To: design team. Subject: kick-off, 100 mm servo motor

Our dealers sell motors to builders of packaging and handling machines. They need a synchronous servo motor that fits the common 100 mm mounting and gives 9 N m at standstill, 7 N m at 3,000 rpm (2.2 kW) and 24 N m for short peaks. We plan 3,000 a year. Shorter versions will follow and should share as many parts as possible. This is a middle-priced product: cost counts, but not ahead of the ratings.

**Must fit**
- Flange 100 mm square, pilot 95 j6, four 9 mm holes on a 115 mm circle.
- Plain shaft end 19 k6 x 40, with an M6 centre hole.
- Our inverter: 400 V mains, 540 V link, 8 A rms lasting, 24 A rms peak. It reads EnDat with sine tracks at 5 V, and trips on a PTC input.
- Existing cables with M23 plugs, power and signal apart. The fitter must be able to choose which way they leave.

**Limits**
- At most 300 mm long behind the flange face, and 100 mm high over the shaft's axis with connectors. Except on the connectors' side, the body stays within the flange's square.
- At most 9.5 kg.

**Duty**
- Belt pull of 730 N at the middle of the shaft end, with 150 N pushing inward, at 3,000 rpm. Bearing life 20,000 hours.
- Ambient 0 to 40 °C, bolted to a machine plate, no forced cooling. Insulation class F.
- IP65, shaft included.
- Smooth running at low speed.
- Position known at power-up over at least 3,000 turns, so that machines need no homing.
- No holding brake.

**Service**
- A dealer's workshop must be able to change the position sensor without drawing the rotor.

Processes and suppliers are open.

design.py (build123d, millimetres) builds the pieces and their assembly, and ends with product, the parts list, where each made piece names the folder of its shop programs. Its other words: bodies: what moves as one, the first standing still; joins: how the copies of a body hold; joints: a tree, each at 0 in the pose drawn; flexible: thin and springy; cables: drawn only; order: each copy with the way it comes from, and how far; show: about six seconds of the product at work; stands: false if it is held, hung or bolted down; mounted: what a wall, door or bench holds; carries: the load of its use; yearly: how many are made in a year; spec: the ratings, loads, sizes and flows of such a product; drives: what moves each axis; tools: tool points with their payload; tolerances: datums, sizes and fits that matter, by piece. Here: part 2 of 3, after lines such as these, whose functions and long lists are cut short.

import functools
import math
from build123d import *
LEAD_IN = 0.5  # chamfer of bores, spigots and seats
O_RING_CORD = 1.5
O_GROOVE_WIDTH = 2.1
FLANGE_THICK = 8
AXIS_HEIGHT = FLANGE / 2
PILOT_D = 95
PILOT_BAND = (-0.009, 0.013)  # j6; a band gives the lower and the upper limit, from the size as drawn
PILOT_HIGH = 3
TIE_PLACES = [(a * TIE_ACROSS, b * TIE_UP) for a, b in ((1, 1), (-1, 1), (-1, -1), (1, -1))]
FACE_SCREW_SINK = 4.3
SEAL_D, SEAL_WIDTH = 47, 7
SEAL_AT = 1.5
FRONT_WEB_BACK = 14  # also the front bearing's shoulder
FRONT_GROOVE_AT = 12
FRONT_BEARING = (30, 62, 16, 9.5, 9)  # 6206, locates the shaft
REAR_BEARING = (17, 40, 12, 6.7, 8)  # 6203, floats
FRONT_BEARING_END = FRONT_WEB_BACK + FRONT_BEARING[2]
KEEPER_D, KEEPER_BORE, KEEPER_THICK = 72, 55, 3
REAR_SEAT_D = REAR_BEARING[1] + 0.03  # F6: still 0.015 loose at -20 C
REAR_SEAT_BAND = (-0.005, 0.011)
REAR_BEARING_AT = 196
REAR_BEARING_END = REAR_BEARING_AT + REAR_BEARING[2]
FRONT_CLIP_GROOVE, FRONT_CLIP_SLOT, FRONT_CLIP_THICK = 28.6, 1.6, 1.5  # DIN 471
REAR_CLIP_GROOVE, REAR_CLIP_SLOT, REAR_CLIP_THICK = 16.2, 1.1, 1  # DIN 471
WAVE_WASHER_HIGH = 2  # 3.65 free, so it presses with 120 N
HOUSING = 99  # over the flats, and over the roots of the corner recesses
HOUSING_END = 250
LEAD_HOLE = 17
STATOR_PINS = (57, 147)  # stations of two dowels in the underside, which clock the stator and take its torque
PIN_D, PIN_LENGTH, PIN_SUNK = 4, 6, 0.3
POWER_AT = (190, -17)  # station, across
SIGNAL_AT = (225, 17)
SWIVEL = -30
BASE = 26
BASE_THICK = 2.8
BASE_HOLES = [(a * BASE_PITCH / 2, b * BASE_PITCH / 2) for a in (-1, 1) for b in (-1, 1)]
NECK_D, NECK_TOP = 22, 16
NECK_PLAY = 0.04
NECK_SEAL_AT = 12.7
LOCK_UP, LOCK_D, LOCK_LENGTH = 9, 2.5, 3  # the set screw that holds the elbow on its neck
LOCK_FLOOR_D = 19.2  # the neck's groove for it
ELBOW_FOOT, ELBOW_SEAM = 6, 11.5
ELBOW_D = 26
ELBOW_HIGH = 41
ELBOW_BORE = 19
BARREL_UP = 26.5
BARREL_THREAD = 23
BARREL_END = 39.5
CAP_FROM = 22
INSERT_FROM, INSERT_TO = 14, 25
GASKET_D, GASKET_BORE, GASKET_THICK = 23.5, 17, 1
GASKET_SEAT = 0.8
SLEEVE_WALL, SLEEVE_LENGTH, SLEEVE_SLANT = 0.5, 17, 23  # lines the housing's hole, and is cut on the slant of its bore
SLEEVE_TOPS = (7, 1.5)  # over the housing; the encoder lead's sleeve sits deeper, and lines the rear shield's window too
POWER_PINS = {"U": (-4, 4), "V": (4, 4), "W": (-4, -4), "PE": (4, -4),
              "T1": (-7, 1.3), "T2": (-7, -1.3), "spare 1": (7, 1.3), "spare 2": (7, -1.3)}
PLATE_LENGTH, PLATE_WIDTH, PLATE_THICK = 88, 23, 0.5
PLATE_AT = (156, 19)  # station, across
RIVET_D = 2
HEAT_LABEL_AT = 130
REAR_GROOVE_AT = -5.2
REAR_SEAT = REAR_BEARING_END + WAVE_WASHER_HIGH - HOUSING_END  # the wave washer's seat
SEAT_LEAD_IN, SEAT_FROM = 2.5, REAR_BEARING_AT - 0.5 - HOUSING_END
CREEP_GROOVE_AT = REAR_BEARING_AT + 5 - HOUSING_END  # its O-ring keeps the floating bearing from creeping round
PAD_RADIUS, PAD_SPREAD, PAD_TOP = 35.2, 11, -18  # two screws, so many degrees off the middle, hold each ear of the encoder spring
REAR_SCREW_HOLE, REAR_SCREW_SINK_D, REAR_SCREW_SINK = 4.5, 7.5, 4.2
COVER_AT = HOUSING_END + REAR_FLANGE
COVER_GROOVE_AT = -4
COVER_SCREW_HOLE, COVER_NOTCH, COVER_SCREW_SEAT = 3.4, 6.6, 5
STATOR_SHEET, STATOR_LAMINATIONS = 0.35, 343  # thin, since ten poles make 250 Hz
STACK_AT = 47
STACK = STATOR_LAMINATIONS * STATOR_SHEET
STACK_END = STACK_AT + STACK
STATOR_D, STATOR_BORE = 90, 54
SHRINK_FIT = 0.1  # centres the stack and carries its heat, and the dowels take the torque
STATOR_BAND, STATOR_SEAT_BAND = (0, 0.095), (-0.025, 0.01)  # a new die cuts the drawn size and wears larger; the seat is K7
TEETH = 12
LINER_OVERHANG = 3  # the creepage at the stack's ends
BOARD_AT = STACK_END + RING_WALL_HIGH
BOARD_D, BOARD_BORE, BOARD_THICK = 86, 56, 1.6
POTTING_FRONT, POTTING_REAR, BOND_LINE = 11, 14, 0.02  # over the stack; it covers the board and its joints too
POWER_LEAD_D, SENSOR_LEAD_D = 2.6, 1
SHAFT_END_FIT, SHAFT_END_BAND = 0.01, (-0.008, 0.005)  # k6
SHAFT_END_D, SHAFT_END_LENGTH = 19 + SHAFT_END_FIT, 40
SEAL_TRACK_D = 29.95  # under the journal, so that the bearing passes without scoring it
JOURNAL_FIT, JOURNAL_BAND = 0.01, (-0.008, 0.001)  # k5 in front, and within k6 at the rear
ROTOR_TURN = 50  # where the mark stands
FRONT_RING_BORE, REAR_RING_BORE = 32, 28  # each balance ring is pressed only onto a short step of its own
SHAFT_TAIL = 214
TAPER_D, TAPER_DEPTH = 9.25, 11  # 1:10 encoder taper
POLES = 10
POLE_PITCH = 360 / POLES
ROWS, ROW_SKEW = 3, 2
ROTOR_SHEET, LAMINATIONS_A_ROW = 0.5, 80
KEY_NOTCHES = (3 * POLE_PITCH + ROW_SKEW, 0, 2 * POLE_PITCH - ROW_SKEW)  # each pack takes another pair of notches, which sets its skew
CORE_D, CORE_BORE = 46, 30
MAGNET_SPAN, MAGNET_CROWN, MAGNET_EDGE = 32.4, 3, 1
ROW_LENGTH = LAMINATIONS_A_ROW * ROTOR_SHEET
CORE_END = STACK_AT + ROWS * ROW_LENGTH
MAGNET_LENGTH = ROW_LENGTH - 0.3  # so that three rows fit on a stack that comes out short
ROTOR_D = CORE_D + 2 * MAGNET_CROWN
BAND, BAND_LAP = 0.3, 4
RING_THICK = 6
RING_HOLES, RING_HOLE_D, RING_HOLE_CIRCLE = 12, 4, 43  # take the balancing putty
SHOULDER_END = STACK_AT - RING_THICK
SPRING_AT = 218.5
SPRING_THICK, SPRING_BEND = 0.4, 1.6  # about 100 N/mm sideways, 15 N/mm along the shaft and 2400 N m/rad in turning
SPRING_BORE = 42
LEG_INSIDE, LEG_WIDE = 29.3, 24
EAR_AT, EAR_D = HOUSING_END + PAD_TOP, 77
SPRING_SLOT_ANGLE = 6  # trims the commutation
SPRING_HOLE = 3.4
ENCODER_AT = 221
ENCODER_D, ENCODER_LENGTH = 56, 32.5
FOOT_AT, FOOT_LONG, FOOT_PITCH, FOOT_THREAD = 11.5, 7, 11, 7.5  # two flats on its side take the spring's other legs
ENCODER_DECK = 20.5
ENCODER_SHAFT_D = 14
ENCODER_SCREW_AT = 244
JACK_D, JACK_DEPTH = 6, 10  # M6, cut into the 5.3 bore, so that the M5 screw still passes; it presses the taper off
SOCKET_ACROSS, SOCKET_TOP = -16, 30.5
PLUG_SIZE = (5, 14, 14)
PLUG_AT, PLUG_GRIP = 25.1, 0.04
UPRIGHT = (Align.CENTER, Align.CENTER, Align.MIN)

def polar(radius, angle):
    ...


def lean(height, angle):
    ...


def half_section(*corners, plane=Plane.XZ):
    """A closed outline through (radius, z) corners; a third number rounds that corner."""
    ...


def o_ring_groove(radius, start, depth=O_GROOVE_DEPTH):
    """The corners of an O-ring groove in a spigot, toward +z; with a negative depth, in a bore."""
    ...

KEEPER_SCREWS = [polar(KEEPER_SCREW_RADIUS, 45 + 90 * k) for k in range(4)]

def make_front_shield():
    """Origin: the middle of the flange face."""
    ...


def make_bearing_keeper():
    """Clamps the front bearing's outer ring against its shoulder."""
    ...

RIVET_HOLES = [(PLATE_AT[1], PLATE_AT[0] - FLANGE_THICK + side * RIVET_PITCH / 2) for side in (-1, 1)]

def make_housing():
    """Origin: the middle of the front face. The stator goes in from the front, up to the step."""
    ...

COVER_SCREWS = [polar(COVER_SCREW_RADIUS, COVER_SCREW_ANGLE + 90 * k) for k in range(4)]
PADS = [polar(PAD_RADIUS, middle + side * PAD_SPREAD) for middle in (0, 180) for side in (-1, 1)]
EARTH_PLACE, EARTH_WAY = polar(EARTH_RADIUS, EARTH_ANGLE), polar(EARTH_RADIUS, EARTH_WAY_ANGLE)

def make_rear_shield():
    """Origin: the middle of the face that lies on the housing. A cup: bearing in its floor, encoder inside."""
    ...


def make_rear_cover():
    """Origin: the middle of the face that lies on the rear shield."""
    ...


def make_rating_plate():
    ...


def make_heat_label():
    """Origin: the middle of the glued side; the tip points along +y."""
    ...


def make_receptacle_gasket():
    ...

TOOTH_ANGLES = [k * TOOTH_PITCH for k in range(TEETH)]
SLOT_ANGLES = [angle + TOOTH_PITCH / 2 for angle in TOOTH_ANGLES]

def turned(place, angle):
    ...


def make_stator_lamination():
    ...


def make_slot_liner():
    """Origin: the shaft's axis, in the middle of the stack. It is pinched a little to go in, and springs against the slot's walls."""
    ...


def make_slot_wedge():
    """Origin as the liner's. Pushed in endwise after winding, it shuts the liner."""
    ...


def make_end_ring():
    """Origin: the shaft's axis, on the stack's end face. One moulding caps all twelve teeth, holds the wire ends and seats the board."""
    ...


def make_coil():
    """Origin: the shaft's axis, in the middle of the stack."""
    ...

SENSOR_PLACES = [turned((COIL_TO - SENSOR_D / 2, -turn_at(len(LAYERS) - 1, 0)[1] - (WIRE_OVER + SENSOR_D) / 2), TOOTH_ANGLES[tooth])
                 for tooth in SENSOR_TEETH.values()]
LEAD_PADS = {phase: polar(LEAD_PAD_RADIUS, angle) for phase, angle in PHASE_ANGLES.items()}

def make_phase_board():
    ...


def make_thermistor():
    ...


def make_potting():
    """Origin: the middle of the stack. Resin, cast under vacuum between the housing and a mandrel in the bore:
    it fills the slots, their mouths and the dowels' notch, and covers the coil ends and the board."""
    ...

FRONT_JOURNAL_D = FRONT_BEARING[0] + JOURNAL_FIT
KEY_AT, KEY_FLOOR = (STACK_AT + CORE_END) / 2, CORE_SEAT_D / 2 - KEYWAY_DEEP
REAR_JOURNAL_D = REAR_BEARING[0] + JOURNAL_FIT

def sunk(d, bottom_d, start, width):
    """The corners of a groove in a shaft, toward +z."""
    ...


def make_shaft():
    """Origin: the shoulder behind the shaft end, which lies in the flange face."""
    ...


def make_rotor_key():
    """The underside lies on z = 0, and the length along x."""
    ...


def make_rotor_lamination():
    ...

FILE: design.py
def make_magnet():
    """Origin: the shaft's axis. Thin edges make the field nearly a sine."""
    seat, half = CORE_D / 2, MAGNET_SPAN / 2
    with BuildPart() as magnet:
        with BuildSketch():
            with BuildLine():
                ThreePointArc(polar(seat, -half), (seat, 0), polar(seat, half))
                Line(polar(seat, half), polar(seat + MAGNET_EDGE, half))
                ThreePointArc(polar(seat + MAGNET_EDGE, half), (seat + MAGNET_CROWN, 0), polar(seat + MAGNET_EDGE, -half))
                Line(polar(seat + MAGNET_EDGE, -half), polar(seat, -half))
            make_face()
        extrude(amount=MAGNET_LENGTH)
    return magnet.part


def balance_ring(bore_d):
    outer, bore = ROTOR_D / 2, bore_d / 2
    with BuildPart() as ring:
        revolve(half_section(
            (bore + LEAD_IN, 0), (outer - LEAD_IN, 0), (outer, LEAD_IN), (outer, RING_THICK - LEAD_IN), (outer - LEAD_IN, RING_THICK),
            (bore + LEAD_IN, RING_THICK), (bore, RING_THICK - LEAD_IN), (bore, LEAD_IN)), Axis.Z)
        with PolarLocations(RING_HOLE_CIRCLE / 2, RING_HOLES):
            Cylinder(RING_HOLE_D / 2, RING_THICK, align=UPRIGHT, mode=Mode.SUBTRACT)
    return ring.part


def make_balance_ring():
    return balance_ring(REAR_RING_BORE)


def make_front_balance_ring():
    return balance_ring(FRONT_RING_BORE)


def make_rotor_band():
    with BuildPart() as band:
        with BuildSketch():
            Circle(ROTOR_D / 2 + BAND)
            Circle(ROTOR_D / 2, mode=Mode.SUBTRACT)
        extrude(amount=ROWS * ROW_LENGTH + 2 * BAND_LAP)
    return band.part


# ---------------------------------------------------------------- bearings, clips and seals


def inner_ring(bore, outside, width, ball):
    pitch = (bore + outside) / 4
    with BuildPart() as ring:
        revolve(half_section(
            (bore / 2 + LEAD_IN, 0), (pitch - 0.32 * ball, 0), (pitch - 0.32 * ball, width), (bore / 2 + LEAD_IN, width),
            (bore / 2, width - LEAD_IN), (bore / 2, LEAD_IN)), Axis.Z)
        with Locations((0, 0, width / 2)):
            Torus(pitch, ball / 2 + 0.05, mode=Mode.SUBTRACT)
    return ring.part


def outer_ring(bore, outside, width, ball, balls):
    pitch = (bore + outside) / 4
    land, lip = pitch + 0.32 * ball, pitch - 0.32 * ball + 0.1
    with BuildPart() as ring:
        revolve(half_section(
            (land, 0), (outside / 2 - LEAD_IN, 0), (outside / 2, LEAD_IN), (outside / 2, width - LEAD_IN), (outside / 2 - LEAD_IN, width), (land, width),
            (land, width - 0.5), (lip, width - 0.5), (lip, width - 1.5), (land, width - 1.5), (land, 1.5), (lip, 1.5), (lip, 0.5), (land, 0.5)), Axis.Z)
        with Locations((0, 0, width / 2)):
            with PolarLocations(pitch, balls, start_angle=10):
                Sphere(ball / 2, rotation=(0, 0, 180))
    return ring.part


def make_front_bearing_inner():
    return inner_ring(*FRONT_BEARING[:4])


def make_front_bearing_outer():
    return outer_ring(*FRONT_BEARING)


def make_rear_bearing_inner():
    return inner_ring(*REAR_BEARING[:4])


def make_rear_bearing_outer():
    return outer_ring(*REAR_BEARING)


def shaft_circlip(groove, thick, lug, back, hole, wide, gap):
    inner, across = groove / 2, gap / 2 + wide / 2
    with BuildPart() as ring:
        with BuildSketch() as flat:
            with Locations((0, 0.2 * back)):
                Circle(inner + 0.8 * back)
            with Locations((-across, -0.6 * inner), (across, -0.6 * inner)):
                Rectangle(wide, inner + lug, align=(Align.CENTER, Align.MAX))
            Circle(inner + lug, mode=Mode.INTERSECT)
            Circle(inner, mode=Mode.SUBTRACT)
            Rectangle(gap, inner + 2 * lug, align=(Align.CENTER, Align.MAX), mode=Mode.SUBTRACT)
            fillet(flat.vertices(), 0.15 * back)
            down = math.sqrt((inner + lug - hole) ** 2 - across**2)
            with Locations((-across, -down), (across, -down)):
                Circle(hole / 2, mode=Mode.SUBTRACT)
        extrude(amount=thick)
    return ring.part


def make_front_circlip():
    return shaft_circlip(FRONT_CLIP_GROOVE, FRONT_CLIP_THICK, lug=5, back=3.5, hole=2, wide=4, gap=4.2)


def make_rear_circlip():
    return shaft_circlip(REAR_CLIP_GROOVE, REAR_CLIP_THICK, lug=3.8, back=2.3, hole=1.7, wide=3.4, gap=3.3)


def make_wave_washer():
    outside, inside, thick = 39.6, 33.2, 0.6
    wave = (WAVE_WASHER_HIGH - thick) / 2
    rims = [
        Edge.make_spline(
            [(*polar(d / 2, a), wave + wave * math.cos(math.radians(3 * a))) for a in range(0, 360, 10)],
            periodic=True) for d in (inside, outside)]
    with BuildPart() as washer:
        extrude(Face.make_surface_from_curves(*rims), amount=thick, dir=(0, 0, 1))
    return washer.part


def make_shaft_seal():
    """The air side lies on z = 0; its inner band, round the dust lip, is set back."""
    shaft, outside = SEAL_TRACK_D / 2, SEAL_D / 2
    with BuildPart() as seal:
        revolve(half_section(
            (shaft + 4.7, 0), (outside - 0.6, 0), (outside, 0.7), (outside, 6.3), (outside - 0.6, SEAL_WIDTH), (outside - 2, SEAL_WIDTH),
            (outside - 2.4, 6.6), (outside - 2.4, 2), (shaft + 2.1, 2), (shaft + 1.8, 3), (shaft + 2.1, 3.9), (shaft + 2.9, 4.6),
            (shaft + 2.5, 6.2), (shaft + 1.6, 6.6), (shaft, 5), (shaft + 1.2, 2), (shaft, 1), (shaft, 0.5), (shaft + 4.2, 0.5)), Axis.Z)
    return seal.part


def o_ring(bore):
    """bore: as it sits in its groove, a few tenths off its free size."""
    with BuildPart() as ring:
        Torus((bore + O_RING_CORD) / 2, O_RING_CORD / 2)
    return ring.part


def make_front_o_ring():
    return o_ring(88.3)


def make_rear_o_ring():
    return o_ring(85.3)


def make_cover_o_ring():
    return o_ring(77.3)


def make_bearing_o_ring():
    return o_ring(39.8)


def make_neck_o_ring():
    return o_ring(19.35)


# ---------------------------------------------------------------- the encoder


LEG_OUTSIDE, LEG_ROOT = LEG_INSIDE + SPRING_THICK, LEG_INSIDE - SPRING_BEND
EAR_HIGH, FOOT_HIGH = EAR_AT - SPRING_AT, ENCODER_AT + FOOT_AT - SPRING_AT


def spring_frame():
    """The spring's flat middle, up to its four folds."""
    side = [(LEG_ROOT - 1, -LEG_WIDE / 2), (LEG_ROOT, -LEG_WIDE / 2), (LEG_ROOT, LEG_WIDE / 2), (LEG_ROOT - 1, LEG_WIDE / 2)]
    with BuildSketch() as frame:
        Polygon(*[Vector(corner).rotate(Axis.Z, 90 * k) for k in range(4) for corner in side], align=None)
        Circle(SPRING_BORE / 2, mode=Mode.SUBTRACT)
    return frame.sketch


def spring_ear(root):
    """An ear as it lies on its pad, from x = root outward."""
    with BuildSketch() as ear:
        with Locations((root, 0)):
            Rectangle(EAR_D, LEG_WIDE, align=(Align.MIN, Align.CENTER))
        Circle(EAR_D / 2, mode=Mode.INTERSECT)
        fillet([v for v in ear.vertices() if v.X > root + 1 and abs(v.Y) > 1], 1.5)
        for middle in (-PAD_SPREAD, PAD_SPREAD):
            SlotArc(
                Edge.make_circle(PAD_RADIUS, start_angle=middle - SPRING_SLOT_ANGLE / 2, end_angle=middle + SPRING_SLOT_ANGLE / 2),
                SPRING_HOLE, mode=Mode.SUBTRACT)
    return ear.sketch


def make_encoder_spring():
    """Two folded legs end in ears on the shield, and two across them are screwed to the encoder's sides.
    Each pair bends one way and the frame bends along the shaft, so the encoder follows the shaft and is held only against turning."""
    outer, ear_root = SPRING_BEND + SPRING_THICK, LEG_OUTSIDE + SPRING_BEND
    fold = [(LEG_INSIDE, SPRING_THICK, SPRING_BEND), (LEG_ROOT - 0.5, SPRING_THICK), (LEG_ROOT - 0.5, 0), (LEG_OUTSIDE, 0, outer)]
    with BuildPart() as spring:
        extrude(spring_frame(), SPRING_THICK)
        extrude(half_section(
            *fold, (LEG_OUTSIDE, EAR_HIGH, SPRING_BEND), (ear_root + 0.5, EAR_HIGH), (ear_root + 0.5, EAR_HIGH + SPRING_THICK),
            (LEG_INSIDE, EAR_HIGH + SPRING_THICK, outer)), LEG_WIDE / 2, both=True)
        extrude(Pos(0, 0, EAR_HIGH) * spring_ear(ear_root), SPRING_THICK)
        extrude(half_section(
            *fold, (LEG_OUTSIDE, FOOT_HIGH + FOOT_LONG / 2), (LEG_INSIDE, FOOT_HIGH + FOOT_LONG / 2), plane=Plane.YZ), LEG_WIDE / 2, both=True)
        with Locations(*[Location((side * FOOT_PITCH / 2, LEG_INSIDE, FOOT_HIGH), (90, 0, 0)) for side in (-1, 1)]):
            Cylinder(SPRING_HOLE / 2, 1, mode=Mode.SUBTRACT)
        add(spring.part, rotation=(0, 0, 180))
    return spring.part


# Tapped holes in the encoder's flats, with z outward
ENCODER_FEET = [Location((x, side * LEG_INSIDE, FOOT_AT), (-90 * side, 0, 0)) for side in (-1, 1) for x in (-FOOT_PITCH / 2, FOOT_PITCH / 2)]


def make_encoder_body():
    outside, bore = ENCODER_D / 2, ENCODER_SHAFT_D / 2 + 0.05
    with BuildPart() as body:
        revolve(half_section(
            (bore, 0), (outside - LEAD_IN, 0), (outside, LEAD_IN), (outside, ENCODER_DECK),
            (outside - 3.5, ENCODER_DECK), (outside - 3.5, ENCODER_DECK - 5), (bore, ENCODER_DECK - 5)), Axis.Z)
        with Locations((0, 0, FOOT_AT)):
            with PolarLocations(LEG_INSIDE, 2, start_angle=90):
                Box(5, LEG_WIDE, FOOT_LONG, align=(Align.MAX, Align.CENTER, Align.CENTER))
        with Locations(*ENCODER_FEET):
            Cylinder(3 / 2, 2 * FOOT_THREAD, mode=Mode.SUBTRACT)  # M3
    return body.part


def make_encoder_shaft():
    """Hollow shaft with its 1:10 taper and the code disc."""
    shaft, gauge, top = ENCODER_SHAFT_D / 2, SHAFT_TAIL - ENCODER_AT, ENCODER_SCREW_AT - ENCODER_AT
    with BuildPart() as rotor:
        revolve(half_section(
            (2.65, gauge - 10), (TAPER_D / 2 - 10 / 20, gauge - 10), (TAPER_D / 2 + 2 / 20, gauge + 2), (shaft + 1.5, gauge + 2),
            (shaft + 1.5, -0.1), (shaft, -0.1), (shaft, ENCODER_DECK - 4.9), (shaft + 4, ENCODER_DECK - 4.9),
            (shaft + 4, ENCODER_DECK - 3), (ENCODER_D / 2 - 5, ENCODER_DECK - 3), (ENCODER_D / 2 - 5, ENCODER_DECK - 2),
            (shaft, ENCODER_DECK - 2), (shaft, top), (JACK_D / 2, top), (JACK_D / 2, top - JACK_DEPTH), (2.65, top - JACK_DEPTH)), Axis.Z)
    return rotor.part


def keyed(wide, long):
    """The outline of the encoder's plug, with its key."""
    with BuildSketch() as outline:
        Rectangle(wide, long)
        with Locations((wide / 2, 0)):
            Rectangle(1.2, long / 5)
    return outline.sketch


def make_encoder_board():
    """Scanning board with its photodetector, chips and socket."""
    top = ENCODER_DECK + BOARD_THICK
    with BuildPart() as board:
        with BuildSketch(Plane.XY.offset(ENCODER_DECK)):
            Circle(ENCODER_D / 2 - 1.7)
            Circle(ENCODER_SHAFT_D / 2 + 1, mode=Mode.SUBTRACT)
        extrude(amount=BOARD_THICK)
        with Locations((0, 19, ENCODER_DECK)):
            Box(8, 6, 1.4, align=(Align.CENTER, Align.CENTER, Align.MAX))
        with Locations((0, 0, top)):
            with PolarLocations(17, 3, start_angle=-70, angular_range=210):
                Box(8, 9, 1.5, align=UPRIGHT)
        with Locations((SOCKET_ACROSS, 0, top)):
            Box(PLUG_SIZE[0] + 2.6, PLUG_SIZE[1] + 2, SOCKET_TOP - top, align=UPRIGHT)
        extrude(Pos(SOCKET_ACROSS, 0, PLUG_AT) * keyed(PLUG_SIZE[0] - PLUG_GRIP, PLUG_SIZE[1] - PLUG_GRIP), SOCKET_TOP - PLUG_AT, mode=Mode.SUBTRACT)
    return board.part


def make_encoder_lid():
    outside, wall = ENCODER_D / 2, 1.5
    with BuildPart() as lid:
        revolve(half_section(
            (outside, ENCODER_DECK), (outside, ENCODER_LENGTH, 2), (5.5, ENCODER_LENGTH), (5.5, ENCODER_LENGTH - wall),
            (outside - wall, ENCODER_LENGTH - wall), (outside - wall, ENCODER_DECK)), Axis.Z)
        with Locations((SOCKET_ACROSS, 0, ENCODER_LENGTH)):
            Box(PLUG_SIZE[0] + 2.6, PLUG_SIZE[1] + 2, 3 * wall, mode=Mode.SUBTRACT)
    return lid.part


def make_encoder_plug():
    with BuildPart() as plug:
        extrude(keyed(*PLUG_SIZE[:2]), PLUG_SIZE[2])
        chamfer(plug.faces().sort_by(Axis.Z)[0].edges(), 0.2)
    return plug.part


# ---------------------------------------------------------------- the receptacles


def make_receptacle_base():
    """Origin: the middle of the underside. It is screwed down bare; the elbow then goes over its neck, and is locked at any angle."""
    neck, bore = (NECK_D - NECK_PLAY) / 2, LEAD_HOLE / 2
    with BuildPart() as base:
        with BuildSketch():
            RectangleRounded(BASE, BASE, 3)
            Circle(bore, mode=Mode.SUBTRACT)
            with Locations(*BASE_HOLES):
                Circle(2.7 / 2, mode=Mode.SUBTRACT)
        extrude(amount=BASE_THICK)
        revolve(half_section(
            (bore, BASE_THICK), (neck, BASE_THICK), *sunk(2 * neck, LOCK_FLOOR_D, LOCK_UP - LOCK_D / 2, LOCK_D), *o_ring_groove(neck, NECK_SEAL_AT),
            (neck, NECK_TOP - LEAD_IN), (neck - LEAD_IN, NECK_TOP), (bore, NECK_TOP)), Axis.Z)
        Cylinder(GASKET_D / 2 + 0.5, GASKET_SEAT, align=UPRIGHT, mode=Mode.SUBTRACT)
    return base.part


LOCK = Location((0, -LOCK_FLOOR_D / 2 - LOCK_LENGTH, LOCK_UP), (90, 0, 0))  # the set screw's top, with z outward


def make_receptacle_elbow():
    """Origin as the base's; the barrel points along +x."""
    barrel, column, socket = Plane.YZ.shift_origin((0, 0, BARREL_UP)), ELBOW_D / 2, NECK_D / 2
    with BuildPart() as elbow:
        revolve(half_section(
            (0, ELBOW_FOOT), (column - 1.2, ELBOW_FOOT), (column - 0.2, ELBOW_FOOT + 1.2), (column - 0.2, ELBOW_SEAM), (column, ELBOW_SEAM + 0.5),
            (column, ELBOW_HIGH, 1.2), (0, ELBOW_HIGH)), Axis.Z)
        # the back's slide and its catch
        with BuildSketch(Plane.XY.offset(ELBOW_SEAM + 0.5)):
            with Locations((-ELBOW_D / 4 - 0.3, 0)):
                RectangleRounded(column, 11, 2)
        extrude(amount=ELBOW_HIGH - ELBOW_SEAM - 1.1)
        with BuildSketch(Plane.XY.offset(ELBOW_FOOT + 2)):
            with Locations((-column, 0)):
                RectangleRounded(5, 9, 1)
        extrude(amount=10.5)
        # neck, collar and thread of the barrel
        revolve(
            Pos(0, 0, BARREL_UP) * half_section(
                (0, 0), (0, 10.4), (14.5, 10.4), (17.5, 12.2), (CAP_FROM - 2, 12.2), (CAP_FROM - 2, 11), (CAP_FROM - 0.5, 11),
                (CAP_FROM, BARREL_THREAD / 2), (BARREL_END - LEAD_IN, BARREL_THREAD / 2), (BARREL_END, BARREL_THREAD / 2 - LEAD_IN),
                (BARREL_END, 0), plane=Plane.XY),
            Axis((0, 0, BARREL_UP), (1, 0, 0)))
        # the ramp on the collar that shows where the key is
        extrude(Pos(0, 0, BARREL_UP) * half_section((14.5, 10), (CAP_FROM - 1, 10), (CAP_FROM - 1, 12.8), (19, 12.8)), 2, both=True)
        revolve(half_section(
            (0, ELBOW_FOOT), (socket + 0.3, ELBOW_FOOT), (socket, ELBOW_FOOT + 2 * LEAD_IN), (socket, NECK_TOP), (ELBOW_BORE / 2 + 0.5, NECK_TOP),
            (ELBOW_BORE / 2 + 0.5, ELBOW_HIGH - 3), (0, ELBOW_HIGH - 3)), Axis.Z, mode=Mode.SUBTRACT)
        with Locations(LOCK):
            Cylinder(LOCK_D / 2, 2 * LOCK_LENGTH, mode=Mode.SUBTRACT)  # M2.5
        with BuildSketch(barrel):
            Circle(ELBOW_BORE / 2)
        extrude(amount=BARREL_END, mode=Mode.SUBTRACT)
    return elbow.part


def contact_insert(pins):
    """Insulator with its key and pins (sideways, up, diameter); origin as the base's."""
    barrel = Plane.YZ.shift_origin((0, 0, BARREL_UP))
    with BuildPart() as insert:
        with BuildSketch(barrel.offset(INSERT_FROM)):
            Circle(ELBOW_BORE / 2)
        extrude(amount=INSERT_TO - INSERT_FROM)
        with BuildSketch(barrel.offset(INSERT_TO)):
            with Locations((0, ELBOW_BORE / 2 - 1.1)):
                Rectangle(2, 1.8)
            for side, up, d in pins:
                with Locations((side, up)):
                    Circle(d / 2)
        extrude(amount=8)
    return insert.part


def make_power_insert():
    return contact_insert([(side, up, 2 if abs(side) < 5 else 1) for side, up in POWER_PINS.values()])


def make_signal_insert():
    return contact_insert([(*polar(6, 40 * k - 90), 1) for k in range(9)] + [(*polar(2.3, 120 * k + 90), 1) for k in range(3)])


def make_lead_sleeve():
    """The square end lies on z = 0; the long side is toward +y."""
    with BuildPart() as sleeve:
        with BuildSketch():
            Circle(LEAD_HOLE / 2)
            Circle(LEAD_HOLE / 2 - SLEEVE_WALL, mode=Mode.SUBTRACT)
        extrude(amount=-2 * SLEEVE_LENGTH)
        split(bisect_by=Plane((0, 0, -SLEEVE_LENGTH), z_dir=(0, lean(1, SLEEVE_SLANT), 1)))
    return sleeve.part


def make_dust_cap():
    """The open end lies on z = 0."""
    deep = BARREL_END - CAP_FROM
    with BuildPart() as cap:
        revolve(half_section(
            (BARREL_THREAD / 2, 0), (12.4, 0), (12.4, deep - 1.2), (13.6, deep - 1.2, 0.6), (13.6, deep + 1.2, 0.6), (0, deep + 1.2),
            (0, deep), (BARREL_THREAD / 2, deep)), Axis.Z)
    return cap.part


def make_earth_terminal():
    with BuildPart() as terminal:
        with BuildSketch():
            Circle(4)
            with Locations((3.4, 0)):
                Rectangle(6.8, 2.8)
            Circle(4.3 / 2, mode=Mode.SUBTRACT)
        extrude(amount=0.75)
        with BuildSketch(Plane.YZ.offset(6.2)):
            with Locations((0, 1.65)):
                Circle(1.65)
                Circle(0.9, mode=Mode.SUBTRACT)
        extrude(amount=4.8)
    return terminal.part


def make_earth_washer():
    with BuildPart() as washer:
        Cylinder(3.8, 0.9, align=UPRIGHT)
        Cylinder(2.3, 0.9, align=UPRIGHT, mode=Mode.SUBTRACT)
        with Locations(Location((3.8, 0, 0.45), (30, 0, 0))):
            Box(3.8, 0.3, 3.6, mode=Mode.SUBTRACT)
    return washer.part


# ---------------------------------------------------------------- screws


def socket_screw(d, length, head_d, head_high, key):
    with BuildPart() as screw:
        revolve(half_section(
            (0, -length), (0.38 * d, -length), (d / 2, 0.12 * d - length), (d / 2, 0), (head_d / 2, 0),
            (head_d / 2, 0.9 * head_high), (head_d / 2 - 0.1 * head_high, head_high), (0, head_high)), Axis.Z)
        with BuildSketch(Plane.XY.offset(head_high)):
            RegularPolygon(key / 2, 6, major_radius=False, rotation=30)
        extrude(amount=-0.55 * head_high, mode=Mode.SUBTRACT)
    return screw.part


def pan_screw(d, length, head_d, head_high):
    with BuildPart() as screw:
        revolve(half_section(
            (0, -length), (0.38 * d, -length), (d / 2, 0.12 * d - length), (d / 2, 0), (head_d / 2, 0),
            (head_d / 2, head_high, 0.55 * head_high), (0, head_high)), Axis.Z)
        with BuildSketch(Plane.XY.offset(head_high)):
            Rectangle(0.55 * head_d, 0.13 * head_d)
            Rectangle(0.13 * head_d, 0.55 * head_d)
        extrude(amount=-0.6 * head_high, mode=Mode.SUBTRACT)
    return screw.part


def make_face_screw():
    return socket_screw(6, 16, 10, 4, 4)


def make_rear_screw():
    return socket_screw(4, 12, 7, 4, 3)


def make_cover_screw():
    return socket_screw(3, 10, 5.5, 3, 2.5)


def make_spring_screw():
    return socket_screw(3, 6, 5.5, 3, 2.5)


def make_encoder_screw():
    return socket_screw(5, 50, 8.5, 5, 4)


def make_base_screw():
    return pan_screw(2.5, 6, 5, 2.1)


def make_earth_screw():
    return pan_screw(4, 8, 8, 3.1)


def make_keeper_screw():
    with BuildPart() as screw:
        with BuildSketch(Plane.XZ):
            with BuildLine():
                ThreePointArc((3.8, 0.33), (2.85, 1.45), (1.55, 2.2))
                Polyline((1.55, 2.2), (0, 2.2), (0, -12), (1.55, -12), (2, -11.52), (2, 0), (3.8, 0), (3.8, 0.33))
            make_face()
        revolve(axis=Axis.Z)
        with BuildSketch(Plane.XY.offset(2.2)):
            RegularPolygon(2.5 / 2, 6, major_radius=False)
        extrude(amount=-1.3, mode=Mode.SUBTRACT)
    return screw.part


def make_elbow_screw():
    with BuildPart() as screw:
        Cylinder(LOCK_D / 2, LOCK_LENGTH, align=(Align.CENTER, Align.CENTER, Align.MAX))
        chamfer(screw.edges().sort_by(Axis.Z)[0], 0.3)
        with BuildSketch():
            RegularPolygon(1.3 / 2, 6, major_radius=False)
        extrude(amount=-1.2, mode=Mode.SUBTRACT)
    return screw.part


def make_stator_pin():
    with BuildPart() as pin:
        Cylinder(PIN_D / 2, PIN_LENGTH, align=UPRIGHT)
        chamfer(pin.edges().filter_by(GeomType.CIRCLE), 0.4)
    return pin.part


def make_plate_rivet():
    with BuildPart() as rivet:
        with BuildSketch(Plane.XZ):
            with BuildLine():
                TangentArc((0, 1.2), (1.75, 0), tangent=(1, 0))
                Polyline((1.75, 0), (RIVET_D / 2, 0), (RIVET_D / 2, -3.4), (0.76, -4), (0, -4), (0, 1.2))
            make_face()
        revolve(axis=Axis.Z)
    return rivet.part

# ---------------------------------------------------------------- places

MOTOR = Plane(origin=(0, 0, AXIS_HEIGHT), x_dir=(0, 1, 0), z_dir=(1, 0, 0)).location
FORWARD = Rot(180, 0, 0)  # turns a piece's +z toward the shaft end
TOP = AXIS_HEIGHT + HOUSING / 2
STACK_MIDDLE = STACK_AT + STACK / 2
PACK_TURNS = [ROTOR_TURN - notch for notch in KEY_NOTCHES]
MAGNET_PLACES = [(row, PACK_TURNS[row] + pole * POLE_PITCH) for row in range(ROWS) for pole in range(POLES)]
BASES = [Pos(*place, TOP) for place in (POWER_AT, SIGNAL_AT)]
ELBOWS = [base * Rot(0, 0, SWIVEL) for base in BASES]


def at(station, across=0, up=0, turn=0):
    return MOTOR * Pos(across, up, station) * Rot(0, 0, turn)


EARTH = at(EAR_AT, *EARTH_PLACE, turn=math.degrees(math.atan2(EARTH_WAY[1] - EARTH_PLACE[1], EARTH_WAY[0] - EARTH_PLACE[0])))

if __name__ == "__main__":
    stator_lamination, rotor_lamination, magnet = make_stator_lamination(), make_rotor_lamination(), make_magnet()
    liner, wedge, end_ring, coil, bead = make_slot_liner(), make_slot_wedge(), make_end_ring(), make_coil(), make_thermistor()
    key, pin, keeper_screw, elbow_screw, neck_ring = make_rotor_key(), make_stator_pin(), make_keeper_screw(), make_elbow_screw(), make_neck_o_ring()
    base, elbow, dust_cap, gasket = make_receptacle_base(), make_receptacle_elbow(), make_dust_cap(), make_receptacle_gasket()
    face_screw, rear_screw, cover_screw, spring_screw = make_face_screw(), make_rear_screw(), make_cover_screw(), make_spring_screw()
    base_screw, rivet, sleeve, heat_label = make_base_screw(), make_plate_rivet(), make_lead_sleeve(), make_heat_label()
    assembly = Compound(children=[
        at(FLANGE_THICK) * make_housing(),  # Housing-1
        at(0) * make_front_shield(),  # Front shield-1
        at(HOUSING_END) * make_rear_shield(),  # Rear shield-1
        at(COVER_AT) * make_rear_cover(),  # Rear cover-1
        *[at(FACE_SCREW_SINK, *place) * FORWARD * face_screw for place in TIE_PLACES],  # Face screw
        *[at(COVER_AT - REAR_SCREW_SINK, *place) * rear_screw for place in TIE_PLACES],  # Rear screw
        *[at(COVER_AT + COVER_SCREW_SEAT, *place) * cover_screw for place in COVER_SCREWS],  # Cover screw
        at(FRONT_GROOVE_AT + O_GROOVE_WIDTH / 2) * make_front_o_ring(),  # Front O-ring-1
        at(HOUSING_END + REAR_GROOVE_AT + O_GROOVE_WIDTH / 2) * make_rear_o_ring(),  # Rear O-ring-1
        at(COVER_AT + COVER_GROOVE_AT + O_GROOVE_WIDTH / 2) * make_cover_o_ring(),  # Cover O-ring-1
        at(HOUSING_END + CREEP_GROOVE_AT + O_GROOVE_WIDTH / 2) * make_bearing_o_ring(),  # Bearing O-ring-1
        *[at(STACK_AT + k * STATOR_SHEET) * stator_lamination for k in range(STATOR_LAMINATIONS)],  # Stator lamination
        *[Pos(station, 0, AXIS_HEIGHT - HOUSING / 2 + PIN_SUNK) * pin for station in STATOR_PINS],  # Stator pin
        *[at(STACK_MIDDLE, turn=angle) * liner for angle in SLOT_ANGLES],  # Slot liner
        *[at(STACK_MIDDLE, turn=angle) * wedge for angle in SLOT_ANGLES],  # Slot wedge
        *[place * end_ring for place in (at(STACK_AT) * FORWARD, at(STACK_END))],  # End ring
        *[at(STACK_MIDDLE, turn=angle) * coil for angle in TOOTH_ANGLES],  # Coil
        *[at(STACK_END + LINER_OVERHANG, *place) * bead for place in SENSOR_PLACES],  # Thermistor
        at(BOARD_AT) * make_phase_board(),  # Phase board-1
        at(STACK_MIDDLE) * make_potting(),  # Potting-1
        at(0, turn=ROTOR_TURN) * make_shaft(),  # Shaft-1
        *[at(KEY_AT, turn=ROTOR_TURN + side) * Pos(KEY_FLOOR, 0) * Rot(0, 90, 0) * key for side in (0, 180)],  # Rotor key
        at(SHOULDER_END) * make_front_balance_ring(),  # Front balance ring-1
        at(CORE_END) * make_balance_ring(),  # Balance ring-1
        *[at(STACK_AT + k * ROTOR_SHEET, turn=PACK_TURNS[k // LAMINATIONS_A_ROW]) * rotor_lamination for k in range(ROWS * LAMINATIONS_A_ROW)],  # Rotor lamination
        *[at(STACK_AT + row * ROW_LENGTH, turn=angle) * magnet for row, angle in MAGNET_PLACES],  # Magnet
        at(STACK_AT - BAND_LAP) * make_rotor_band(),  # Rotor band-1
        at(FRONT_WEB_BACK) * make_front_bearing_inner(),  # Front bearing inner-1
        at(FRONT_WEB_BACK) * make_front_bearing_outer(),  # Front bearing outer-1
        at(REAR_BEARING_AT) * make_rear_bearing_inner(),  # Rear bearing inner-1
        at(REAR_BEARING_AT) * make_rear_bearing_outer(),  # Rear bearing outer-1
        at(FRONT_BEARING_END) * make_bearing_keeper(),  # Bearing keeper-1
        *[at(FRONT_BEARING_END + KEEPER_THICK, *place) * keeper_screw for place in KEEPER_SCREWS],  # Keeper screw
        at(FRONT_WEB_BACK - FRONT_CLIP_THICK) * make_front_circlip(),  # Front circlip-1
        at(REAR_BEARING_END) * make_rear_circlip(),  # Rear circlip-1
        at(REAR_BEARING_END) * make_wave_washer(),  # Wave washer-1
        at(SEAL_AT) * make_shaft_seal(),  # Shaft seal-1
        at(SPRING_AT) * make_encoder_spring(),  # Encoder spring-1
        *[at(ENCODER_AT) * foot * Pos(0, 0, SPRING_THICK) * spring_screw for foot in ENCODER_FEET],  # Spring screw
        *[at(EAR_AT + SPRING_THICK, *place) * spring_screw for place in PADS],  # Spring screw
        at(ENCODER_AT) * make_encoder_body(),  # Encoder body-1
        at(ENCODER_AT) * make_encoder_shaft(),  # Encoder shaft-1
        at(ENCODER_AT) * make_encoder_board(),  # Encoder board-1
        at(ENCODER_AT) * make_encoder_lid(),  # Encoder lid-1
        at(ENCODER_SCREW_AT) * make_encoder_screw(),  # Encoder screw-1
        at(ENCODER_AT + PLUG_AT, SOCKET_ACROSS) * make_encoder_plug(),  # Encoder plug-1
        EARTH * make_earth_terminal(),  # Earth terminal-1
        EARTH * Pos(0, 0, 0.75) * make_earth_washer(),  # Earth washer-1
        EARTH * Pos(0, 0, 1.65) * make_earth_screw(),  # Earth screw-1
        *[place * gasket for place in BASES],  # Receptacle gasket
        *[place * Pos(0, 0, top) * Rot(0, 0, turn) * sleeve for place, top, turn in zip(BASES, SLEEVE_TOPS, (180, 0))],  # Lead sleeve
        *[place * base for place in BASES],  # Receptacle base
        *[place * Pos(*hole, BASE_THICK) * base_screw for place in BASES for hole in BASE_HOLES],  # Base screw
        *[place * Pos(0, 0, NECK_SEAL_AT + O_GROOVE_WIDTH / 2) * neck_ring for place in BASES],  # Neck O-ring
        *[place * elbow for place in ELBOWS],  # Receptacle elbow
        *[place * LOCK * elbow_screw for place in ELBOWS],  # Elbow screw
        ELBOWS[0] * make_power_insert(),  # Power insert-1
        ELBOWS[1] * make_signal_insert(),  # Signal insert-1
        *[place * Pos(CAP_FROM, 0, BARREL_UP) * Rot(0, 90, 0) * dust_cap for place in ELBOWS],  # Dust cap
        Pos(*PLATE_AT, TOP) * make_rating_plate(),  # Rating plate-1
        *[Plane((HEAT_LABEL_AT, side * HOUSING / 2, AXIS_HEIGHT), x_dir=(-side, 0, 0), z_dir=(0, side, 0)).location * heat_label for side in (-1, 1)],  # Heat label
        *[Pos(FLANGE_THICK + z, x, TOP + PLATE_THICK) * rivet for x, z in RIVET_HOLES],  # Plate rivet
    ])

# ---------------------------------------------------------------- the product


def point(across, up, station):
    return Vector(station, across, AXIS_HEIGHT + up)


def lead(d, finish, *corners):
    """A lead through corners, each rounded to 3.3 diameters."""
    entry = lambda place, way: ["frame", [round(v, 2) for v in place], [round(v, 3) for v in way]]
    ways = [(b - a).normalized() for a, b in zip(corners, corners[1:])]
    through = [entry(corners[0], ways[0])]
    for corner, before, after in zip(corners[1:], ways, ways[1:]):
        setback = 3.3 * d * math.tan(math.radians(before.get_angle(after) / 2))
        through += [entry(corner - before * setback, before), entry(corner + after * setback, after)]
    return {"d": d, "finish": finish, "through": through + [entry(corners[-1], ways[-1])]}


def into_elbow(elbow, back, side, up, rise):
    """The last corners of a lead: up through the base, and along the barrel to its contact."""
    return [(elbow * Pos(*place)).position for place in ((back, side, rise), (back, side, BARREL_UP + up), (INSERT_FROM, side, BARREL_UP + up))]


def power_lead(name, d, finish, back, up, *corners):
    """up: where it turns toward the receptacle, over the shaft's axis."""
    return lead(d, finish, *corners, *into_elbow(ELBOWS[0], back, *POWER_PINS[name], up - HOUSING / 2))


def encoder_lead(d, finish, up):
    """Out of the plug's side, across behind the encoder, forward over it, and up through the window."""
    behind = ENCODER_AT + PLUG_AT + PLUG_SIZE[2] - 2.5
    station, across = SIGNAL_AT
    corners = [point(SOCKET_ACROSS, PLUG_SIZE[1] / 2, behind), point(SOCKET_ACROSS, up, behind), point(across, up, behind), point(across, up, station)]
    return lead(d, finish, *corners, *into_elbow(ELBOWS[1], 0, 0, 0, 0)[1:])


def round_the_bore(radius, station, *angles):
    return [point(*polar(radius, angle), station) for angle in angles]


def off_the_board(phase, station):
    return [point(*LEAD_PADS[phase], BOARD_AT + BOARD_THICK), point(*LEAD_PADS[phase], station)]


SENSOR_LANE = STACK_END + POTTING_REAR + 3.5  # the thermistors' leads lie just behind the potting


def off_the_sensor(number, side):
    """One of a bead's two leads, on the side that it leaves to."""
    place = turned(SENSOR_PLACES[number], side * 0.8)
    return [point(*place, station) for station in (STACK_END + LINER_OVERHANG, SENSOR_LANE)]


def sensor_link(number):
    return lead(SENSOR_LEAD_D, "white plastic", *off_the_sensor(number, 1), *reversed(off_the_sensor(number + 1, -1)))


def copies(name, count, first=1):
    return [f"{name}-{k}" for k in range(first, first + count)]


def put(names, way=None, travel=20, **more):
    return {"put": [names] if isinstance(names, str) else names, **({"from": list(way), "travel": travel} if way else {}), **more}


def stacked(sheets):
    return [put(sheets[0]), *[put(sheet, REAR, 1) for sheet in sheets[1:]]]


def outward(angle):
    return [0, *[round(v, 4) for v in polar(1, angle)]]


def thread(male, d, pitch, start, end):
    return {"male": male, "d": d, "pitch": pitch, "from": list(start), "to": list(end)}


def fit(d, z, band):
    """The limits of a round face about its piece's z axis."""
    return {"at": [d / 2, 0, z], "size": list(band)}


FRONT, REAR, ABOVE = (-1, 0, 0), (1, 0, 0), (0, 0, 1)
ALONG_BARREL = (*[round(v, 4) for v in polar(1, SWIVEL)], 0)
OFF_LOCK = (*[round(v, 4) for v in polar(1, SWIVEL - 90)], 0)
STATOR_SHEETS, ROTOR_SHEETS = copies("Stator lamination", STATOR_LAMINATIONS), copies("Rotor lamination", ROWS * LAMINATIONS_A_ROW)
MAGNETS, COILS, BEADS = copies("Magnet", ROWS * POLES), copies("Coil", TEETH), copies("Thermistor", 3)
LINERS, WEDGES = copies("Slot liner", TEETH), copies("Slot wedge", TEETH)
BALANCE_RINGS = ["Front balance ring-1", "Balance ring-1"]
FKM = {"material": "rubber FKM", "finish": "black rubber"}
BLACK = "#19191b paint"
CIRCLIP = {"material": "spring steel", "finish": "blackened spring steel", "flexible": True}
ENCODER = "optical multiturn encoder 56 mm, 1:10 taper shaft with M6 jacking thread, 512 sine periods, 4096 turns, EnDat, 5 V 0.2 A, to 115 C"
FRONT_BEARING_NAME = "deep groove ball bearing 6206-2Z/C3, 30 x 62 x 16, grease for 150 C"
REAR_BEARING_NAME = "deep groove ball bearing 6203-2Z/C3, 17 x 40 x 12, grease for 150 C"


def receptacle_steps(number, insert):
    """The bare base is screwed down; then the leads are drawn through the elbow, which goes over its neck."""
    return [
        put(f"Lead sleeve-{number}", ABOVE), put(f"Receptacle gasket-{number}", ABOVE), put(f"Receptacle base-{number}", ABOVE),
        put(copies("Base screw", 4, 4 * number - 3), ABOVE), put(f"Neck O-ring-{number}", ABOVE, 5), put(f"Receptacle elbow-{number}", ABOVE, 12),
        put(f"Elbow screw-{number}", OFF_LOCK, 5), put(insert, ALONG_BARREL, 25)]


product = {
    "name": "Synchronous servo motor, frame 100, 9 N m",
    "yearly": 3000,
    "pieces": {
        "Housing": {"folder": "housing", "material": "aluminium 6063-T6", "finish": BLACK},
        "Front shield": {"folder": "front_shield", "material": "aluminium A380", "finish": "aluminium"},
        "Rear shield": {"folder": "rear_shield", "material": "aluminium A380", "finish": BLACK},
        "Rear cover": {"folder": "rear_cover", "material": "aluminium A380", "finish": BLACK},
        "Shaft": {"folder": "shaft", "material": "steel C45", "finish": "bright steel"},
        "Stator lamination": {"folder": "stator_lamination", "material": "electrical steel M270-35A", "finish": "grey steel"},
        "Rotor lamination": {"folder": "rotor_lamination", "material": "electrical steel M400-50A", "finish": "grey steel"},
        "Slot liner": {"folder": "slot_liner", "material": "PPSU", "finish": "#e0b060 plastic"},
        "Slot wedge": {"folder": "slot_wedge", "material": "PPS-GF40", "finish": "#8a6a3a plastic"},
        "End ring": {"folder": "end_ring", "material": "PPS-GF40", "finish": "#d8c9a0 plastic"},
        "Phase board": {"folder": "phase_board", "material": "FR4", "finish": "green plastic"},
        "Balance ring": {"folder": "balance_ring", "material": "aluminium 6061-T6", "finish": "aluminium"},
        "Front balance ring": {"folder": "front_balance_ring", "material": "aluminium 6061-T6", "finish": "aluminium"},
        "Bearing keeper": {"folder": "bearing_keeper", "material": "structural steel S355", "finish": "zinc steel"},
        "Encoder spring": {"folder": "encoder_spring", "material": "stainless spring steel 301", "finish": "stainless steel"},
        "Receptacle gasket": {"folder": "receptacle_gasket", **FKM},
        "Rating plate": {"folder": "rating_plate", "material": "aluminium 5052-H32", "finish": "aluminium"},
        "Coil": {"bought": "enamelled copper wire 1.0 mm, grade 2, 200 C: 32 turns, 9 m", "material": "copper", "finish": "copper", "grams": 64},
        "Potting": {"bought": "filled epoxy potting resin, class F, 155 C, 0.8 W/mK", "material": "epoxy", "finish": "clear", "grams": 190},
        "Thermistor": {"bought": "PTC thermistor bead, one of a triple set DIN 44082, 140 C, sleeved for 2.5 kV, with leads",
                       "material": "ceramic", "finish": "#2f5fb0 plastic", "grams": 0.1},
        "Magnet": {"bought": "NdFeB arc magnet N42UH, 13.4 x 39.7 x 3, nickel plated", "material": "NdFeB", "finish": "nickel", "grams": 9.5},
        "Rotor band": {"bought": "glass banding tape with epoxy, 0.15 x 20, two layers", "material": "glass fibre", "finish": "clear", "grams": 12},
        "Front bearing inner": {"bought": FRONT_BEARING_NAME, "material": "bearing steel", "finish": "bright steel", "grams": 60},
        "Front bearing outer": {"bought": FRONT_BEARING_NAME, "material": "bearing steel", "finish": "bright steel", "grams": 140},
        "Rear bearing inner": {"bought": REAR_BEARING_NAME, "material": "bearing steel", "finish": "bright steel", "grams": 19},
        "Rear bearing outer": {"bought": REAR_BEARING_NAME, "material": "bearing steel", "finish": "bright steel", "grams": 46},
        "Rotor key": {"bought": "parallel key DIN6885 A 5 x 5 x 110, steel C45", "material": "steel C45", "finish": "bright steel", "grams": 21},
        "Stator pin": {"bought": "ISO2338 4x6"},
        "Front circlip": {"bought": "shaft circlip DIN 471 30 x 1.5, groove 28.6 x 1.6", **CIRCLIP, "grams": 3.2},
        "Rear circlip": {"bought": "shaft circlip DIN 471 17 x 1, groove 16.2 x 1.1", **CIRCLIP, "grams": 0.8},
        "Wave washer": {"bought": "wave spring washer for bearing 6203, 39.6 x 33.2 x 0.6, 120 N", "material": "spring steel",
                        "finish": "bright steel", "grams": 1.7, "flexible": True},
        "Shaft seal": {"bought": "rotary shaft seal 30 x 47 x 7, type AS, FKM", **FKM, "grams": 16},
        "Front O-ring": {"bought": "ORING 88x1.5", **FKM},
        "Rear O-ring": {"bought": "ORING 85x1.5", **FKM},
        "Cover O-ring": {"bought": "ORING 77x1.5", **FKM},
        "Bearing O-ring": {"bought": "ORING 40x1.5", **FKM},
        "Neck O-ring": {"bought": "ORING 19x1.5", **FKM},
        "Encoder body": {"bought": ENCODER, "material": "aluminium", "finish": "aluminium", "grams": 130,
                         "threads": [thread(False, 3, 0.5, foot.position, (foot * Pos(0, 0, -FOOT_THREAD)).position) for foot in ENCODER_FEET]},
        "Encoder shaft": {"bought": ENCODER, "material": "stainless steel", "finish": "stainless steel", "grams": 45},
        "Encoder board": {"bought": ENCODER, "material": "FR4", "finish": "green plastic", "grams": 15},
        "Encoder lid": {"bought": ENCODER, "material": "aluminium", "finish": "aluminium", "grams": 16},
        "Encoder plug": {"bought": "keyed board plug, 12 poles, 2 mm pitch, 1 A", "material": "PA6", "finish": "white plastic", "grams": 1.5},
        "Receptacle base": {"bought": "M23 receptacle flange, 26 mm square, with swivel neck, zinc", "material": "zinc", "finish": BLACK, "grams": 18},
        "Receptacle elbow": {"bought": "M23 angled receptacle housing for a swivel neck, locked by a set screw, zinc, IP67", "material": "zinc",
                             "finish": BLACK, "grams": 70, "threads": [thread(False, LOCK_D, 0.45, *[(0, -d / 2, LOCK_UP) for d in (ELBOW_D, NECK_D)])]},
        "Power insert": {"bought": "M23 power insert, 8 crimp pins, 630 V 30 A", "material": "PBT", "finish": "#e06a10 plastic", "grams": 9},
        "Signal insert": {"bought": "M23 signal insert, 12 crimp pins, 160 V 7 A", "material": "PBT", "finish": "#2c8a4a plastic", "grams": 7},
        "Lead sleeve": {"bought": "silicone insulating sleeving 16 x 0.5, 180 C", "material": "silicone", "finish": "#a8452f plastic", "grams": 0.5},
        "Dust cap": {"bought": "push-on dust cap for M23", "material": "LDPE", "finish": "#19191b plastic", "grams": 1.7},
        "Earth terminal": {"bought": "crimp ring terminal M4, bare, 0.5-1.5 mm2", "material": "copper, tinned", "finish": "tin", "grams": 0.6},
        "Earth washer": {"bought": "spring lock washer M4, DIN 127 B, 4.1 x 7.6 x 0.9", "material": "zinc steel", "finish": "zinc steel", "grams": 0.2},
        "Earth screw": {"bought": "ISO7045 M4x8"},
        "Face screw": {"bought": "low head socket cap screw DIN 7984 M6x16, 8.8", "material": "steel", "finish": "zinc steel", "grams": 5.5,
                       "threads": [thread(True, 6, 1, (0, 0, 0), (0, 0, -16))]},
        "Keeper screw": {"bought": "ISO7380 M4x12"},
        "Elbow screw": {"bought": "ISO4026 M2.5x3", "finish": "blackened steel"},
        "Rear screw": {"bought": "ISO4762 M4x12", "finish": "blackened steel"},
        "Cover screw": {"bought": "ISO4762 M3x10", "finish": "blackened steel"},
        "Spring screw": {"bought": "ISO4762 M3x6"},
        "Encoder screw": {"bought": "ISO4762 M5x50"},
        "Base screw": {"bought": "ISO7045 M2.5x6", "finish": "blackened steel"},
        "Heat label": {"bought": "self-adhesive hot surface sign ISO 7010 W017, aluminium foil, 50 mm, to 150 C", "material": "aluminium",
                       "finish": "#f2c200 paint", "grams": 0.6},
        "Plate rivet": {"bought": "grooved pin 2 x 4, round head, steel, ISO 8746", "material": "mild steel", "finish": "zinc steel", "grams": 0.15},
    },
    "bodies": {
        "frame": ["Housing-1"],
        "rotor": ["Shaft-1", *BALANCE_RINGS, *copies("Rotor key", 2), *ROTOR_SHEETS, *MAGNETS, "Rotor band-1", "Front bearing inner-1", "Rear bearing inner-1",
                  "Front circlip-1", "Rear circlip-1", "Encoder shaft-1", "Encoder screw-1"],
    },
    "joins": [
        # the sheets are baked together by their bonding varnish
        *[[a, b, "glue"] for sheets in (STATOR_SHEETS, ROTOR_SHEETS) for a, b in zip(sheets, sheets[1:])],
        # the housing is heated and shrunk onto the stator
        *[[sheet, "Housing-1", "press"] for sheet in STATOR_SHEETS],
        # the packs are bonded on their seat, all but the last two sheets, which lie over its chamfer
        *[[sheet, "Shaft-1", "glue"] for sheet in ROTOR_SHEETS[:-2]],
        *[[name, "Shaft-1", "press"] for name in (*BALANCE_RINGS, *copies("Rotor key", 2))],
        *[[name, "Housing-1", "press"] for name in copies("Stator pin", 2)],
        # each magnet is bonded along its whole pack, and the band to the magnets as well
        *[[name, ROTOR_SHEETS[row * LAMINATIONS_A_ROW + LAMINATIONS_A_ROW // 2], "glue"] for name, (row, _) in zip(MAGNETS, MAGNET_PLACES)],
        *[["Rotor band-1", ring, "glue"] for ring in BALANCE_RINGS],
        *[[name, "Potting-1", "glue"] for name in (
            *COILS, *BEADS, *LINERS, *WEDGES, *copies("End ring", 2), "Phase board-1", "Housing-1", STATOR_SHEETS[0], STATOR_SHEETS[-1])],
        *[[name, "Phase board-1", "solder"] for name in COILS],
        ["Front bearing inner-1", "Shaft-1", "press"], ["Rear bearing inner-1", "Shaft-1", "press"],
        ["Front bearing outer-1", "Front shield-1", "press"], ["Shaft seal-1", "Front shield-1", "press"],
        # the O-ring grips the floating bearing against creeping, but lets it slide along the shaft
        ["Bearing O-ring-1", "Rear shield-1", "press"], ["Bearing O-ring-1", "Rear bearing outer-1", "press"],
        ["Encoder plug-1", "Encoder board-1", "press"],
        *[[name, "Housing-1", "press"] for name in copies("Lead sleeve", 2)],
        # the inserts latch in their elbows, as sold
        ["Power insert-1", "Receptacle elbow-1", "press"], ["Signal insert-1", "Receptacle elbow-2", "press"],
        ["Dust cap-1", "Receptacle elbow-1", "press"], ["Dust cap-2", "Receptacle elbow-2", "press"],
        ["Plate rivet-1", "Housing-1", "press"], ["Plate rivet-2", "Housing-1", "press"],
        *[[name, "Housing-1", "glue"] for name in copies("Heat label", 2)],
    ],
    "tolerances": {
        "Stator lamination": {"features": [fit(STATOR_D + SHRINK_FIT, STATOR_SHEET / 2, STATOR_BAND)]},
        "Housing": {"features": [fit(STATOR_D, STACK_MIDDLE - FLANGE_THICK, STATOR_SEAT_BAND)]},
        "Shaft": {"features": [
            fit(SHAFT_END_D, -SHAFT_END_LENGTH / 2, SHAFT_END_BAND), fit(FRONT_JOURNAL_D, FRONT_WEB_BACK + FRONT_BEARING[2] / 2, JOURNAL_BAND),
            fit(REAR_JOURNAL_D, REAR_BEARING_AT + REAR_BEARING[2] / 2, JOURNAL_BAND)]},
        "Front shield": {"features": [fit(PILOT_D, -PILOT_HIGH / 2, PILOT_BAND)]},
        "Rear shield": {"features": [fit(REAR_SEAT_D, z, REAR_SEAT_BAND) for z in ((SEAT_FROM + CREEP_GROOVE_AT) / 2, REAR_SEAT - WAVE_WASHER_HIGH)]},
    },
    # The elbows are turned to suit the cables, and then locked by their set screws
    "joints": [{"name": "shaft", "type": "hinge", "on": "frame", "moves": "rotor", "at": [0, 0, AXIS_HEIGHT], "axis": [1, 0, 0]}],
    # 1.12 mWb a pole, 128 turns a phase, winding factor 0.92: 85 V at 1000 rpm, and 1.26 N m/A when hot; 7.2 A at standstill, 21 A at the peak.
    # At 7 N m and 3000 rpm it loses 110 W in the copper, 55 in the iron and 25 at seal and bearings. On a flange plate (2.7 W/K) at 40 C
    # the housing comes to 111 C and the potted winding to about 126 C, under the trip at 140 C and the insulation's 155 C.
    "drives": [{"joint": "shaft", "by": [STATOR_SHEETS[STATOR_LAMINATIONS // 2], MAGNETS[POLES]], "rated": 9, "peak": 24, "speed": 3000 * 6, "brake": False}],
    "tools": [{"on": "Shaft-1", "at": [-SHAFT_END_LENGTH / 2, 0, AXIS_HEIGHT], "payload_kg": 74}],  # a belt's pull of 730 N, not a mass
    "carries": [{"on": ["Shaft-1"], "newtons": 730}],
